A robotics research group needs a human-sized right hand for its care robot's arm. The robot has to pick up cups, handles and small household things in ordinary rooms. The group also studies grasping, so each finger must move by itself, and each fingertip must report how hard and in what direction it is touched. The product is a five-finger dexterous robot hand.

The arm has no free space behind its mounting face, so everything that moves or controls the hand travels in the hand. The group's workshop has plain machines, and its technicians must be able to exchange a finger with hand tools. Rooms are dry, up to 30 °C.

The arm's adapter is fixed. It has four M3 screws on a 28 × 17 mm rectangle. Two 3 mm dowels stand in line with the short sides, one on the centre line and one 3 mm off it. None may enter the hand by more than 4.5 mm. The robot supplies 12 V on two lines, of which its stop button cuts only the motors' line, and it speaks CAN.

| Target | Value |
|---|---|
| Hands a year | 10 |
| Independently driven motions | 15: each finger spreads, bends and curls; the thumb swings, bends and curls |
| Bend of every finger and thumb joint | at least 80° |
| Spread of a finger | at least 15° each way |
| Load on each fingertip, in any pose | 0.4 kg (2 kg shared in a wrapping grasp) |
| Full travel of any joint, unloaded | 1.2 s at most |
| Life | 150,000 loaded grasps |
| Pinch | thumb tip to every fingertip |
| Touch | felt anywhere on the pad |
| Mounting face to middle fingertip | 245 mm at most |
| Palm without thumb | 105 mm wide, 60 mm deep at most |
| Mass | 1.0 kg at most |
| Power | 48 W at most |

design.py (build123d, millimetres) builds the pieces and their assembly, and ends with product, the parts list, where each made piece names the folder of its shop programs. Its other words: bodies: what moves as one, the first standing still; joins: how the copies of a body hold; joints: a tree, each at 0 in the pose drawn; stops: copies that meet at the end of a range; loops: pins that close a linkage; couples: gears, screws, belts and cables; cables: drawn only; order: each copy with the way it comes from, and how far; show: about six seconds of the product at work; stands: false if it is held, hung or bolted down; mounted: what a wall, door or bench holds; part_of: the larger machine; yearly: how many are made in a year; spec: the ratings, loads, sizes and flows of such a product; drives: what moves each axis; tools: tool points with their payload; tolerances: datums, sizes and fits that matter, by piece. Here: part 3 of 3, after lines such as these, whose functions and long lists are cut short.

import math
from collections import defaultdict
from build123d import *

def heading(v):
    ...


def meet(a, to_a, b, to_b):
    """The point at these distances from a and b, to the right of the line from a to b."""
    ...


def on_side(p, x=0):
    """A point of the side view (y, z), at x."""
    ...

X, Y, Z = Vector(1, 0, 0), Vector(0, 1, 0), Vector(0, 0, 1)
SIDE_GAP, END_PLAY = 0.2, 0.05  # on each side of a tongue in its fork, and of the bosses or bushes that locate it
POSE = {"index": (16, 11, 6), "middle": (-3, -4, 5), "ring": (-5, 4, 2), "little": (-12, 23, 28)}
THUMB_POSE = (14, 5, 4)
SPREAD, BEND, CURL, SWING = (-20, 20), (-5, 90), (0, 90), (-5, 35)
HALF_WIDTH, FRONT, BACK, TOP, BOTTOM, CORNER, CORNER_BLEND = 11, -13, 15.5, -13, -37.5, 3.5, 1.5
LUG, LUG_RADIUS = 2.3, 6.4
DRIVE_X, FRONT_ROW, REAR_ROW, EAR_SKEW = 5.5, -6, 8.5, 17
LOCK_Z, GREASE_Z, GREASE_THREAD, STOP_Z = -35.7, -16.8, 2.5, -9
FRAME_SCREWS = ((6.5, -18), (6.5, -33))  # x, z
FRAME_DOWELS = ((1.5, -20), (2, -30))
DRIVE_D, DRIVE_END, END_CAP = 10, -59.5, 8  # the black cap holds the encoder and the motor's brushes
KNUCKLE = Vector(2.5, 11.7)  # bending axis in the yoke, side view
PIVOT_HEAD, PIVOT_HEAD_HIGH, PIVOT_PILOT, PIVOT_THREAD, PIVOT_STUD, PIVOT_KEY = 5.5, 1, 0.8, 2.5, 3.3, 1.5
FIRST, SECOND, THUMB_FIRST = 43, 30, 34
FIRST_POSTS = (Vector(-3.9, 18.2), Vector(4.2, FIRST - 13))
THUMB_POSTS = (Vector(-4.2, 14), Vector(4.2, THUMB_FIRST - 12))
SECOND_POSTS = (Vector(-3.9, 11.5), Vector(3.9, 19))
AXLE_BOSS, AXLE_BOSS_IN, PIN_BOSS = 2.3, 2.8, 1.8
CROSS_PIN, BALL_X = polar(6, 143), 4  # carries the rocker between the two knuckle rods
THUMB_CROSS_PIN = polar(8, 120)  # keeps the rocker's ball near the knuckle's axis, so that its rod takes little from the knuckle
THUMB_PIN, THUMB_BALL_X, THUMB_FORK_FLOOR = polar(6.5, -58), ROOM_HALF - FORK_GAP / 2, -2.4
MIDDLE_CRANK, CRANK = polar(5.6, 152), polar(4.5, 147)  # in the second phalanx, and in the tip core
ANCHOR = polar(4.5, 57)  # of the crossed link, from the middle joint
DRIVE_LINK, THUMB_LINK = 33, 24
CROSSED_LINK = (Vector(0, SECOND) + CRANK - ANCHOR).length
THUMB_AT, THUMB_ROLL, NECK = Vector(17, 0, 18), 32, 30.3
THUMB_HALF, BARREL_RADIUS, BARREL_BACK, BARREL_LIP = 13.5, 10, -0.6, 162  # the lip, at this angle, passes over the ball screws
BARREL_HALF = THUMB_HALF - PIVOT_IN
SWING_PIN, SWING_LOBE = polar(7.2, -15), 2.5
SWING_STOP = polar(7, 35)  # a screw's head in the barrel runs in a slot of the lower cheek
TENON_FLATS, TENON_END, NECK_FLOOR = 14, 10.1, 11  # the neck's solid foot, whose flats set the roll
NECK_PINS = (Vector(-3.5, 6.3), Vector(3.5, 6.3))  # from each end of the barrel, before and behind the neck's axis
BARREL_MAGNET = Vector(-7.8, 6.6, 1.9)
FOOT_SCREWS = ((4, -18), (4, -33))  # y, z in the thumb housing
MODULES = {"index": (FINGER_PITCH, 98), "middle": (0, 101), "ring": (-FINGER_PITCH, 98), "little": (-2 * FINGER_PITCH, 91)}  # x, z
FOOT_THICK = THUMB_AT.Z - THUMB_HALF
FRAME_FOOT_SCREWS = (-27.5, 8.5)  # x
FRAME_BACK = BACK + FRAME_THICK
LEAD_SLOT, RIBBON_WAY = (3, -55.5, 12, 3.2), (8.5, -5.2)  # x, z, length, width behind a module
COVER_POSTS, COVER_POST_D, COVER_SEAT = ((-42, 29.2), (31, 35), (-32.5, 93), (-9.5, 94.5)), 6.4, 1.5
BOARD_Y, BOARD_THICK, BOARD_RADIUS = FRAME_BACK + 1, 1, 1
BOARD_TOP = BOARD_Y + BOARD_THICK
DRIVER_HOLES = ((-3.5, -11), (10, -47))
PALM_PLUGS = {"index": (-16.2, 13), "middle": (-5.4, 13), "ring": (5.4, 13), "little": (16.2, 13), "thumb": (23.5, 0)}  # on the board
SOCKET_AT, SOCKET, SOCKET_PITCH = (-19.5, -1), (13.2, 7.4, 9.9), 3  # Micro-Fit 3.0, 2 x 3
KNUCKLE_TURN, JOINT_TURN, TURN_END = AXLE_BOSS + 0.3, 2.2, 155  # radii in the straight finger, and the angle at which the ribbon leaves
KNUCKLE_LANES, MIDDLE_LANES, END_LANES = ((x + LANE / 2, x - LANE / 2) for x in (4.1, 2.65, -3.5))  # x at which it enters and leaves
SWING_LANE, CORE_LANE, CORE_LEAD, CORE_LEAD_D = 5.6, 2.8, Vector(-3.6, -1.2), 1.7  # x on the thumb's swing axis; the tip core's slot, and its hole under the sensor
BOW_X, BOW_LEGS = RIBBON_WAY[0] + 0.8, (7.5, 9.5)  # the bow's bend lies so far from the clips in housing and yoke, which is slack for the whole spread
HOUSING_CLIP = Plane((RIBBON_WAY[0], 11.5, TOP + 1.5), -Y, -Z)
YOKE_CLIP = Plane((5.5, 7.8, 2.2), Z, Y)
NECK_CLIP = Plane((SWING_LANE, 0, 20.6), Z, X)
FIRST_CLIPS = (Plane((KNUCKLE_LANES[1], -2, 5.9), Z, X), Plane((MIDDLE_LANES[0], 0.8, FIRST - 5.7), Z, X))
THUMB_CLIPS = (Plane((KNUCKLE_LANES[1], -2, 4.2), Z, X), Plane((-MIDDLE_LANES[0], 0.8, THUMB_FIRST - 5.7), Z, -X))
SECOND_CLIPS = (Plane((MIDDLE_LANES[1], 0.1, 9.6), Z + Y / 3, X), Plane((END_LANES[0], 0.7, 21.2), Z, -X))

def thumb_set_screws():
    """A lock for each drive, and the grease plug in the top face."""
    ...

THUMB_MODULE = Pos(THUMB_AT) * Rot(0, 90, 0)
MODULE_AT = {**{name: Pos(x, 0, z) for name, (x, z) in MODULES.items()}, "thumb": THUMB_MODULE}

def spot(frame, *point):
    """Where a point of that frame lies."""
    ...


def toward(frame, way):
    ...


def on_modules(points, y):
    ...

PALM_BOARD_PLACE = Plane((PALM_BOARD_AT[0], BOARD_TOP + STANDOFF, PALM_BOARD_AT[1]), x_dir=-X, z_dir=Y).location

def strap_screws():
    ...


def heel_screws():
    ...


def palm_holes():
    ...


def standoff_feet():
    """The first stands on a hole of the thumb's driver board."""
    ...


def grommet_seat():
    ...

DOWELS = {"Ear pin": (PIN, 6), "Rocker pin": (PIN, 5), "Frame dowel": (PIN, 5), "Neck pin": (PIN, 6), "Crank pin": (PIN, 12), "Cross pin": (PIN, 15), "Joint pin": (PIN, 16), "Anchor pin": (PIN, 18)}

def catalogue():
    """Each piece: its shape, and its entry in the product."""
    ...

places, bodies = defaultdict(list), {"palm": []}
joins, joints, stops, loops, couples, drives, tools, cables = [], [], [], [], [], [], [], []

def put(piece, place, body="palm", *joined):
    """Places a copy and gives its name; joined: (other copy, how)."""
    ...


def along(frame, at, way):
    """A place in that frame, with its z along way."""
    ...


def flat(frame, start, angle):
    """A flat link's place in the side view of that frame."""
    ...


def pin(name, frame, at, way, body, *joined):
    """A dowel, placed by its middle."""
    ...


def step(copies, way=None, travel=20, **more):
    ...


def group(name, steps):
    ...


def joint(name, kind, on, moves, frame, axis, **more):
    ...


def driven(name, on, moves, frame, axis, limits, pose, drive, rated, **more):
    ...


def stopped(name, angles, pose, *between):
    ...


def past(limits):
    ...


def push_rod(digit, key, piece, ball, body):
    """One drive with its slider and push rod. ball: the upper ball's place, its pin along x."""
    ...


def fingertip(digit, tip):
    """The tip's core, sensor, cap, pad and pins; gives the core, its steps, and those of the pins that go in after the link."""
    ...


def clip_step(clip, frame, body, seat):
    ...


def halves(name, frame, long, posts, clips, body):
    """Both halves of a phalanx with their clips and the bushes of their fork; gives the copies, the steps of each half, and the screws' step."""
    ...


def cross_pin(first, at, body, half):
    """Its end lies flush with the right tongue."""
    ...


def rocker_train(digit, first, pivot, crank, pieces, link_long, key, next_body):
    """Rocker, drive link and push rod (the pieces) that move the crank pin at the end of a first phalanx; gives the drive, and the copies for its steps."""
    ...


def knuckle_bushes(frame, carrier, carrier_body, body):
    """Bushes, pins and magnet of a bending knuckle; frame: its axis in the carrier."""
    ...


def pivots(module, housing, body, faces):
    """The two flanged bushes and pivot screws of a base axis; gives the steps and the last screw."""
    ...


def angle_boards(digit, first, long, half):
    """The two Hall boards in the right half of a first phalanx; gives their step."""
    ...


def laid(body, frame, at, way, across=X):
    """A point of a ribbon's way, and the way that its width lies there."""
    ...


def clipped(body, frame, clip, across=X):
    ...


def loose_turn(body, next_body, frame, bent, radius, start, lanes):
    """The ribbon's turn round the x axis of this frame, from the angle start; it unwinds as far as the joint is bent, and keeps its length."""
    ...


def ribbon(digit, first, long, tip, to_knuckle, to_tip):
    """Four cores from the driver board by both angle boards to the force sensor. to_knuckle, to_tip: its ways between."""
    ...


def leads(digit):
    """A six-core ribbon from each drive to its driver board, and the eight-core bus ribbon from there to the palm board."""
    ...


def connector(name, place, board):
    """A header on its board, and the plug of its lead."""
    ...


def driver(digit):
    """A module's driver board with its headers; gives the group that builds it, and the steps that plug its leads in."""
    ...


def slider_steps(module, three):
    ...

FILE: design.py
def finger(digit):
    """One finger module; gives the steps that build it."""
    module, (spread, bend, curl) = MODULE_AT[digit], POSE[digit]
    yoked, body, middle, end, crossed = (f"{digit} {part}" for part in ("yoke", "first phalanx", "second phalanx", "tip", "crossed link"))
    at_yoke = module * Rot(0, spread, 0)
    first = at_yoke * Pos(on_side(KNUCKLE)) * Rot(bend, 0, 0)
    second = first * Pos(Z * FIRST) * Rot(curl, 0, 0)
    anchor = ANCHOR.rotate(Axis.Z, -curl)
    tip_pin = meet(Vector(0, SECOND), CRANK.length, anchor, CROSSED_LINK)
    tip_curl = heading(tip_pin - Vector(0, SECOND)) % 360 - heading(CRANK)
    tip = second * Pos(Z * SECOND) * Rot(tip_curl, 0, 0)
    at_crossed, left = flat(second, anchor, heading(tip_pin - anchor)), toward(first, -X)

    housing, yoke = put("Finger housing", module), put("Knuckle yoke", at_yoke, yoked)
    firsts, first_steps, first_screws = halves("First phalanx", first, FIRST, FIRST_POSTS, FIRST_CLIPS, body)
    seconds, second_steps, second_screws = halves("Second phalanx", second, SECOND, SECOND_POSTS, SECOND_CLIPS, middle)
    first_pins = [cross_pin(first, CROSS_PIN, body, firsts[1]), pin("Anchor pin", first, on_side(ANCHOR + Vector(0, FIRST)), X, body, (firsts[1], "press"))]
    second_pins = [pin("Joint pin", second, (0, 0, 0), X, middle, (seconds[1], "press")), pin("Crank pin", second, on_side(MIDDLE_CRANK), X, middle, (seconds[1], "press"))]
    _, tip_steps, tip_pins = fingertip(digit, tip)
    crossed_link = put("Crossed link", at_crossed, crossed)

    start = len(joints)
    pull = {key: push_rod(digit, key, "Knuckle rod", first * Pos(on_side(CROSS_PIN, hand * BALL_X)), body) for key, hand in (("right", 1), ("left", -1))}
    crank = Vector(0, FIRST) + MIDDLE_CRANK.rotate(Axis.Z, curl)
    pull["rear"], rocker, bar, magnet, arm_pins, at_link = rocker_train(digit, first, CROSS_PIN, crank, ("Rocker", "Drive link", "Rocker rod"), DRIVE_LINK, "rear", middle)
    passive = [joints.pop() for _ in joints[start:]][::-1]
    driven(f"{digit} spread", "palm", yoked, at_yoke, Y, SPREAD, spread, pull["right"], 0.5, **{"with": f"{digit} knuckle"})
    driven(f"{digit} knuckle", yoked, body, first, X, BEND, bend, pull["left"], 1.2, **{"with": f"{digit} spread"})
    driven(f"{digit} middle joint", body, middle, second, X, CURL, curl, pull["rear"], 0.5, **{"with": f"{digit} knuckle"})
    stopped(f"{digit} spread", past(SPREAD), spread, yoke, housing)
    stopped(f"{digit} knuckle", past(BEND)[:1], bend, firsts[1], yoke)
    joint(f"{digit} end joint", "hinge", middle, end, tip, X)
    joint(crossed, "hinge", body, crossed, at_crossed, Z)
    joints.extend(passive)
    loops.append({"between": [crossed, end], "at": list(spot(second, on_side(tip_pin))), "axis": list(toward(second, X))})

    yoke_steps, knuckle_pins = knuckle_bushes(at_yoke * Pos(on_side(KNUCKLE)), yoke, yoked, body)
    pivot_steps, rear_screw = pivots(module, housing, yoked, (Y * FRONT, Y * BACK))
    base_magnet = put("Base magnet", along(module, Y * (BACK + SIDE_GAP + PIVOT_HEAD_HIGH), Y), yoked, (rear_screw, "glue"))
    stop = put("Slider stop", along(module, (0, FRONT + LUG, STOP_Z), Y))
    over_lower_ring = [[math.copysign(x, spread), 0, z] for x, z in ((0, 4.2), (3, 0.6), (20, 0))]
    front_screws = [put("Stop screw", along(module, (0, FRONT, STOP_Z), -Y))]
    for x in (-DRIVE_X, DRIVE_X):
        front_screws += [put("Set screw", along(module, (x, FRONT_ROW - DRIVE_D / 2 - 2, LOCK_Z), -Y)), put("Grease plug", along(module, (x, FRONT, GREASE_Z), -Y))]
    rear_lock = put("Set screw", along(module, (-DRIVE_X, REAR_ROW + DRIVE_D / 2 + 2, LOCK_Z), Y))
    dowels = [put("Frame dowel", along(module, (x, BACK - 2.5, z), Y), "palm", (housing, "glue")) for x, z in FRAME_DOWELS]
    for key, out in (("right", X), ("left", -X), ("rear", Y)):
        pull[key]["out"] = out
    boards = angle_boards(digit, first, FIRST, firsts[1])
    yoke_clip = spot(Rot(0, spread, 0), YOKE_CLIP.origin)
    bow = meet(Vector(yoke_clip.Y, yoke_clip.Z), BOW_LEGS[1], Vector(HOUSING_CLIP.origin.Y, HOUSING_CLIP.origin.Z), BOW_LEGS[0])
    to_knuckle = [  # the bow between the first two clips takes up the spread
        laid("palm", module, (RIBBON_WAY[0], FRAME_BACK - 0.5, -4.4), -Y), laid("palm", module, (RIBBON_WAY[0], BACK - 1.2, -8), -Z, X + Y), *clipped("palm", module, HOUSING_CLIP, -Z),
        laid("palm", module, on_side(bow, BOW_X), Z, -Y), *clipped(yoked, at_yoke, YOKE_CLIP, -Y),
        *loose_turn(yoked, body, at_yoke * Pos(on_side(KNUCKLE)), bend, KNUCKLE_TURN, 250, KNUCKLE_LANES), *clipped(body, first, FIRST_CLIPS[0])]
    to_tip = [
        *clipped(body, first, FIRST_CLIPS[1]), *loose_turn(body, middle, first * Pos(Z * FIRST), curl, JOINT_TURN, 220, MIDDLE_LANES), *clipped(middle, second, SECOND_CLIPS[0]),
        laid(middle, second, (MIDDLE_LANES[1] - 0.3, 2.5, 12.5), (-0.3, 0.2, 1)), *clipped(middle, second, SECOND_CLIPS[1]),
        *loose_turn(middle, end, second * Pos(Z * SECOND), tip_curl, JOINT_TURN, 220, END_LANES)]
    ribbon(digit, first, FIRST, tip, to_knuckle, to_tip)

    def built(name, steps):
        return group(f"{digit} {name}", steps)

    return [
        *(g for d in pull.values() for g in d["groups"]),
        built("tip", [*tip_steps, step(crossed_link, toward(at_crossed, -X), 10), tip_pins]),
        built("rocker", [step(rocker), step(pull["rear"]["rod"], pull["rear"]["into fork"], 10), step(bar, toward(at_link, X), 10), step(magnet, -left, 5), step(arm_pins, left, 8)]),
        built("second right", [*second_steps[1], step(second_pins, left)]),
        built("second left", second_steps[-1]),
        built("first left", first_steps[-1]),
        built("yoke", [step(yoke), *yoke_steps, clip_step(YOKE_CLIP, at_yoke, yoked, yoke)]),
        built("finger", [
            *first_steps[1], boards, step(first_pins, left), step(f"@{digit} second right", left), step(pull["right"]["rod"], left), step(f"@{digit} rocker", left), step(f"@{digit} tip", left, 30),
            step(pull["left"]["rod"], left), step(f"@{digit} second left", left), second_screws, step(f"@{digit} first left", left), first_screws,
            step(f"@{digit} yoke", toward(at_yoke, -Z), 45), *knuckle_pins, *slider_steps(module, pull.values())]),
        built("module", [
            step(housing), clip_step(HOUSING_CLIP, module, "palm", housing), step(f"@{digit} finger", Z, 60), step(stop, path=over_lower_ring), *pivot_steps, step(base_magnet, Y, 5),
            *(step(d["unit"], -Z, 35) for d in pull.values()), step(front_screws, -Y, 10), step([rear_lock, *dowels], Y, 8)]),
    ]


def thumb():
    """The thumb module; gives the steps that build it."""
    module, (swing, bend, curl) = THUMB_MODULE, THUMB_POSE
    swung, body, end = "thumb base", "thumb first phalanx", "thumb tip"
    at_barrel = module * Rot(swing, 0, 0)
    at_neck = at_barrel * Rot(0, 0, -THUMB_ROLL)
    first = at_neck * Pos(Z * NECK) * Rot(bend, 0, 0)
    tip = first * Pos(Z * THUMB_FIRST) * Rot(curl, 0, 0)
    left, up, out = toward(first, -X), toward(module, -X), toward(at_barrel, Z)

    housing, barrel = put("Thumb housing", module), put("Thumb barrel", at_barrel, swung)
    neck = put("Thumb neck", at_neck, swung, (barrel, "press"))
    neck_pins = [step([put("Neck pin", along(at_barrel, on_side(at, s * BARREL_HALF), -X * s), swung, (barrel, "press"), (neck, "press")) for at in NECK_PINS], up * -s, 8) for s in (1, -1)]
    swing_pin = pin("Ear pin", at_barrel, on_side(SWING_PIN), X, swung, (barrel, "press"))
    magnet_on_barrel = put("Swing magnet", along(at_barrel, BARREL_MAGNET, Y), swung, (barrel, "glue"))
    stop_screw = put("Swing stop screw", along(at_barrel, on_side(SWING_STOP, BARREL_HALF), X), swung)
    firsts, first_steps, first_screws = halves("Thumb phalanx", first, THUMB_FIRST, THUMB_POSTS, THUMB_CLIPS, body)
    rocker_axle = cross_pin(first, THUMB_CROSS_PIN, body, firsts[1])
    core, tip_steps, tip_pins = fingertip("thumb", tip)

    start = len(joints)
    pull = {"left": push_rod("thumb", "left", "Thumb knuckle rod", first * Pos(on_side(THUMB_PIN, -THUMB_BALL_X)), body), "rear": push_rod("thumb", "rear", "Swing stud", at_barrel * Pos(on_side(SWING_PIN)), swung)}
    crank = Vector(0, THUMB_FIRST) + CRANK.rotate(Axis.Z, curl)
    pull["right"], rocker, bar, magnet, arm_pins, at_link = rocker_train("thumb", first, THUMB_CROSS_PIN, crank, ("Thumb rocker", "Thumb link", "Thumb rocker rod"), THUMB_LINK, "right", end)
    passive = [joints.pop() for _ in joints[start:]][::-1]
    fork_pin = pin("Rocker pin", first, on_side(THUMB_PIN, -AXLE_BOSS_IN - DOWELS["Rocker pin"][1] / 2), X, body, (firsts[-1], "press"))
    driven("thumb swing", "palm", swung, at_barrel, X, SWING, swing, pull["rear"], 1.1, speed=80)
    driven("thumb knuckle", swung, body, first, X, CURL, bend, pull["left"], 0.8, **{"with": "thumb swing"})
    driven("thumb end joint", body, end, tip, X, CURL, curl, pull["right"], 0.5, **{"with": "thumb knuckle"})
    stopped("thumb swing", past(SWING), swing, stop_screw, housing)
    stopped("thumb knuckle", past(CURL)[:1], bend, firsts[1], neck)
    stopped("thumb end joint", past(CURL)[:1], curl, core, firsts[1])
    joints.extend(passive)

    neck_steps, knuckle_pins = knuckle_bushes(at_neck * Pos(Z * NECK), neck, swung, body)
    pivot_steps, _ = pivots(module, housing, swung, (X * THUMB_HALF, -X * THUMB_HALF))
    set_screws = [step(put("Long set screw" if z == LOCK_Z else "Grease plug", along(module, (math.copysign(THUMB_HALF, at.X), at.Y, z), X * at.X)), -up * at.X, 6) for at, z in thumb_set_screws()]
    dowels = [put("Frame dowel", along(module, (x, BACK - 2.5, z), Y), "palm", (housing, "glue")) for x, z in FRAME_DOWELS]
    for key, way in (("right", X), ("left", -X), ("rear", Y)):
        pull[key]["out"] = way
    boards = angle_boards("thumb", first, THUMB_FIRST, firsts[1])
    to_knuckle = [  # it crosses the swing on its axis
        laid("palm", module, (RIBBON_WAY[0], FRAME_BACK, RIBBON_WAY[1]), -Y), laid("palm", module, (SWING_LANE, 5, RIBBON_WAY[1]), -Y),
        *(laid(swung, at_barrel, (SWING_LANE, 0, z), Z) for z in (0, NECK_FLOOR)), *clipped(swung, at_neck, NECK_CLIP),
        *loose_turn(swung, body, at_neck * Pos(Z * NECK), bend, KNUCKLE_TURN, 205, KNUCKLE_LANES), *clipped(body, first, THUMB_CLIPS[0])]
    to_tip = [
        laid(body, first, (0.5, 1.7, THUMB_FIRST - 8), (-1, 0, -0.2), Y), *clipped(body, first, THUMB_CLIPS[1]),
        *loose_turn(body, end, first * Pos(Z * THUMB_FIRST), curl, JOINT_TURN, 220, END_LANES)]
    ribbon("thumb", first, THUMB_FIRST, tip, to_knuckle, to_tip)
    return [
        *(g for d in pull.values() for g in d["groups"]),
        group("thumb tip", [
            *tip_steps, step(bar, toward(at_link, -X), 10), step(magnet, -left, 5), tip_pins, step(rocker, toward(at_link, -X), 10), step(pull["right"]["rod"], pull["right"]["into fork"], 10), step(arm_pins, left, 8)]),
        group("thumb left", [*first_steps[-1], step(pull["left"]["rod"], pull["left"]["into fork"], 10), step(fork_pin, left, 10)]),
        group("thumb base", [
            step(neck), *neck_steps, clip_step(NECK_CLIP, at_neck, swung, neck), step(barrel, -out, 20), *neck_pins,
            step(pull["rear"]["rod"], pull["rear"]["into fork"], 10), step(swing_pin, up, 25), step(magnet_on_barrel, toward(at_barrel, Y), 5)]),
        group("thumb", [
            *first_steps[1], boards, step(rocker_axle, left), step("@thumb tip", left, 30), step("@thumb left", left, 30), first_screws,
            step("@thumb base", -out, 60), *knuckle_pins, *slider_steps(module, pull.values())]),
        group("thumb module", [
            step(housing), step("@thumb", X, 60), *pivot_steps, step(stop_screw, -up, 8), *(step(d["unit"], -X, 35) for d in pull.values()), *set_screws, step(dowels, Y, 8)]),
    ]


def palm():
    """Foot, frame, heel plate, boards and cover; gives the last steps."""
    here = Location()
    foot, frame, heel = put("Foot", here), put("Palm frame", here), put("Heel plate", here)
    foot_screws = [put("Frame screw", along(here, (THUMB_AT.X + z, y, 0), -Z)) for y, z in FOOT_SCREWS]
    back_screws = [put("Frame screw", along(here, at, Y)) for at in on_modules(FRAME_SCREWS, FRAME_BACK)]
    back_screws += [put("Foot screw", along(here, (x, FRAME_BACK, FOOT_THICK / 2), Y)) for x in FRAME_FOOT_SCREWS]
    drivers, plugging = zip(*map(driver, MODULE_AT))
    driver_screws = [put("Board screw", along(here, at, Y)) for at in on_modules(DRIVER_HOLES, BOARD_TOP)[:-1]]
    standoffs = [put("Standoff", along(here, at, Y)) for at in standoff_feet()]
    board = put("Palm board", PALM_BOARD_PLACE)
    socket = put("Supply socket", PALM_BOARD_PLACE * Pos(*SOCKET_AT, BOARD_THICK), "palm", (board, "solder"))
    headers, plugs = zip(*(connector("Bus", PALM_BOARD_PLACE * Pos(*at, BOARD_THICK) * Rot(0, 0, -90 * (digit == "thumb")), board) for digit, at in PALM_PLUGS.items()))
    board_screws = [put("Board screw", PALM_BOARD_PLACE * Pos(at + Z * BOARD_THICK)) for at in palm_holes()]
    cover, cover_screws = put("Back cover", here), [put("Cover screw", along(here, (x, FRAME_BACK + COVER_SEAT, z), Y)) for x, z in COVER_POSTS]
    for digit in MODULE_AT:
        leads(digit)
    fingers = [s for k, digit in enumerate(MODULES) for s in (step(f"@{digit} module", -Y, 120), step(back_screws[2 * k : 2 * k + 2], Y, 12))]
    return [
        group("fingers", [step(frame), step(put("Ribbon bush", along(here, grommet_seat(), Y), "palm", (frame, "glue")), Y, 5), *fingers]),
        step(foot), step("@thumb module", Z, 40), step(foot_screws, -Z, 12),
        step(heel, -Y, 20), step([put("Heel screw", along(here, at, Z)) for at in heel_screws()], Z, 10),
        step("@fingers", Y, 120), step(back_screws[-4:], Y, 12), step([put("Strap screw", along(here, at, -Y)) for at in strap_screws()], -Y, 10),
        *drivers, *(step(f"@{digit} driver", Y) for digit in MODULE_AT), step(driver_screws + standoffs, Y, 10), *sum(plugging, []),
        group("palm board", [step(board), step([socket, *headers], Y, 10)]), step("@palm board", Y), step(board_screws, Y, 10), step(list(plugs), Y, 5),
        step(cover, Y, 25), step(cover_screws, Y, 15),
    ]


PIECES = catalogue()
order = [s for digit in MODULES for s in finger(digit)] + thumb() + palm()


def gesture(seconds, thumb_pose, *finger_poses):
    move = {f"thumb {name}": to - drawn for name, to, drawn in zip(("swing", "knuckle", "end joint"), thumb_pose, THUMB_POSE)}
    for (digit, drawn_pose), pose in zip(POSE.items(), finger_poses):
        move |= {f"{digit} {name}": to - drawn for name, to, drawn in zip(("spread", "knuckle", "middle joint"), pose, drawn_pose)}
    return {"move": move, "seconds": seconds}


def copies(name):
    shape = PIECES[name][0]()
    return [place * shape for place in places[name]]


if __name__ == "__main__":
    assembly = Compound(children=[
        *copies("Foot"),  # Foot
        *copies("Heel plate"),  # Heel plate
        *copies("Palm frame"),  # Palm frame
        *copies("Finger housing"),  # Finger housing
        *copies("Thumb housing"),  # Thumb housing
        *copies("Slider"),  # Slider
        *copies("Nut ring"),  # Nut ring
        *copies("Slider stop"),  # Slider stop
        *copies("Pivot screw"),  # Pivot screw
        *copies("Knuckle yoke"),  # Knuckle yoke
        *copies("Thumb barrel"),  # Thumb barrel
        *copies("Thumb neck"),  # Thumb neck
        *copies("First phalanx right"),  # First phalanx right
        *copies("First phalanx left"),  # First phalanx left
        *copies("Second phalanx right"),  # Second phalanx right
        *copies("Second phalanx left"),  # Second phalanx left
        *copies("Thumb phalanx right"),  # Thumb phalanx right
        *copies("Thumb phalanx left"),  # Thumb phalanx left
        *copies("Tip core"),  # Tip core
        *copies("Finger pad"),  # Finger pad
        *copies("Rocker"),  # Rocker
        *copies("Thumb rocker"),  # Thumb rocker
        *copies("Drive link"),  # Drive link
        *copies("Thumb link"),  # Thumb link
        *copies("Crossed link"),  # Crossed link
        *copies("Back cover"),  # Back cover
        *copies("Ribbon bush"),  # Ribbon bush
        *copies("Ribbon clip"),  # Ribbon clip
        *copies("Driver board"),  # Driver board
        *copies("Palm board"),  # Palm board
        *copies("Knuckle angle board"),  # Knuckle angle board
        *copies("Joint angle board"),  # Joint angle board
        *copies("Gearmotor"),  # Gearmotor
        *copies("Encoder"),  # Encoder
        *copies("Ball screw"),  # Ball screw
        *copies("Ball nut"),  # Ball nut
        *copies("Rod end"),  # Rod end
        *copies("Rod end ball"),  # Rod end ball
        *copies("Force sensor"),  # Force sensor
        *copies("Joint magnet"),  # Joint magnet
        *copies("Base magnet"),  # Base magnet
        *copies("Swing stud"),  # Swing stud
        *copies("Standoff"),  # Standoff
        *copies("Supply socket"),  # Supply socket
        *copies("Knuckle rod"),  # Knuckle rod
        *copies("Rocker rod"),  # Rocker rod
        *copies("Thumb knuckle rod"),  # Thumb knuckle rod
        *copies("Thumb rocker rod"),  # Thumb rocker rod
        *copies("Knuckle bush"),  # Knuckle bush
        *copies("Middle bush"),  # Middle bush
        *copies("Pivot bush"),  # Pivot bush
        *copies("Tip cap"),  # Tip cap
        *copies("Swing magnet"),  # Swing magnet
        *copies("Drive header"),  # Drive header
        *copies("Drive plug"),  # Drive plug
        *copies("Bus header"),  # Bus header
        *copies("Bus plug"),  # Bus plug
        *copies("Ribbon header"),  # Ribbon header
        *copies("Ribbon plug"),  # Ribbon plug
        *copies("Ear pin"),  # Ear pin
        *copies("Rocker pin"),  # Rocker pin
        *copies("Frame dowel"),  # Frame dowel
        *copies("Neck pin"),  # Neck pin
        *copies("Crank pin"),  # Crank pin
        *copies("Cross pin"),  # Cross pin
        *copies("Joint pin"),  # Joint pin
        *copies("Anchor pin"),  # Anchor pin
        *copies("Knuckle pin"),  # Knuckle pin
        *copies("Phalanx screw"),  # Phalanx screw
        *copies("Stop screw"),  # Stop screw
        *copies("Strap screw"),  # Strap screw
        *copies("Frame screw"),  # Frame screw
        *copies("Foot screw"),  # Foot screw
        *copies("Heel screw"),  # Heel screw
        *copies("Board screw"),  # Board screw
        *copies("Cover screw"),  # Cover screw
        *copies("Sensor screw"),  # Sensor screw
        *copies("Cap screw"),  # Cap screw
        *copies("Swing stop screw"),  # Swing stop screw
        *copies("Set screw"),  # Set screw
        *copies("Long set screw"),  # Long set screw
        *copies("Grease plug"),  # Grease plug
    ])

product = {
    "name": "Five-finger dexterous robot hand",
    "yearly": 10,
    "pieces": {name: entry for name, (_, entry) in PIECES.items()},
    "bodies": bodies,
    # Glue is retaining compound at bushes and frame dowels, and epoxy elsewhere. Every pin of the linkage is pressed dry into one piece, and runs or slides in the others with 0.03 of play.
    # Pins, bushes, rod ends, sliders and ball screws get lithium grease with MoS2. Every thread is set with thread lock, and plugs hold by friction
    "joins": joins,
    "tolerances": {"together": [["Thumb barrel", "Thumb neck"]]},  # the neck's four pin holes are reamed after it is pressed in
    # A finger reaches the ends of its spread only if its neighbour gives way, and a full fist ends where the pad meets the palm; the controller sees to both
    "joints": joints, "stops": stops, "loops": loops, "couples": couples,
    # Both front drives of a finger share knuckle and spread, and the rocker's drive follows both; each is listed with one joint
    # Speeds are unloaded. Rated torques hold for any length of time over the middle of the ranges, with 178 N at the ball nut, after friction in slider and pins; peaks are what the controller's limit of 200 N gives.
    # At the worst ends of the ranges a knuckle has 1 N m, and a middle joint 0.33 when straight and 0.23 in a hook grip, where the pad's arm is short; the thumb's knuckle has 0.57 and its end joint 0.23.
    # So every pad holds its 0.4 kg there too. The swing slows to 74 degrees a second
    "drives": drives, "tools": tools,
    # Rod ends are turned back by up to half a turn to line up their eyes, and locked; each drive is zeroed afterwards.
    # Ribbons are wound round the joints' axes and glued into their clips while the phalanges are open, and potted in the tip core.
    # Each drive is screwed in hand-tight against its shoulder and locked by its set screw; its lead leaves on the axis and needs no clocking.
    # Its nut is then run up the screw until its flats enter the slider, in what is one step here, and the ring is tightened on it with a tommy bar
    "order": order,
    # Rails: the robot's 12 V supply reaches the socket twice. MOTOR, 3.3 A and 3.6 A at the limit, passes its stop button, the 5 A fuse and a transistor that blocks a reversed supply.
    # LOGIC, 0.3 A, passes a 0.5 A fuse and a diode to a 3.3 V converter on the palm board and on each driver board.
    # Bus leads, 8 cores: MOTOR (3 cores, 0.72 A, behind a 1 A fuse for each lead), LOGIC, ground (3 cores) and the serial line, from the palm board to each of five driver boards. CAN leaves by the socket.
    # Motors, 14 ohm: a DRV8231A bridge and a 100 uH choke each. The controller holds 0.22 A at rated force and 0.24 A at most; the bridge trips at 0.43 A, and brakes the motor by shorting it.
    # A grip at rated force takes 4 V and puts 0.7 W into a winding, 35 K of rise; a thermistor on each board lets the controller lower the current above 90 C. There are no holding brakes or fans.
    # Encoders: a timer input each, on the drive's six-core lead.
    # Angle boards and force sensor: 3.3 V and I2C on the finger's ribbon, each at its own address. The Hall chip of a spread or swing axis is on the driver board itself.
    # The Hall chips give each joint's angle at power-up. Spread, swing and knuckles then run onto their stops at low current, and the encoders count from there.
    "cables": cables,
    "show": [
        gesture(1, (-5, 0, 0), (20, 0, 0), (6, 0, 0), (-7, 0, 0), (-20, 0, 0)),
        gesture(1.3, (16, 87, 8), (2, 89, 43), (0, 20, 15), (-3, 10, 10), (-8, 5, 5)),
        gesture(1, (5, 10, 5), (0, 5, 5), (0, 5, 5), (0, 5, 5), (0, 5, 5)),
        gesture(1.4, (32, 40, 55), (0, 62, 62), (0, 66, 62), (0, 70, 62), (0, 74, 62)),
        gesture(1.3, THUMB_POSE, *POSE.values()),
    ],
    "spec": {"grams": 850, "volts": 12, "watts": 48},
    "stands": False, "mounted": ["Foot-1"], "part_of": "care robot arm",
}
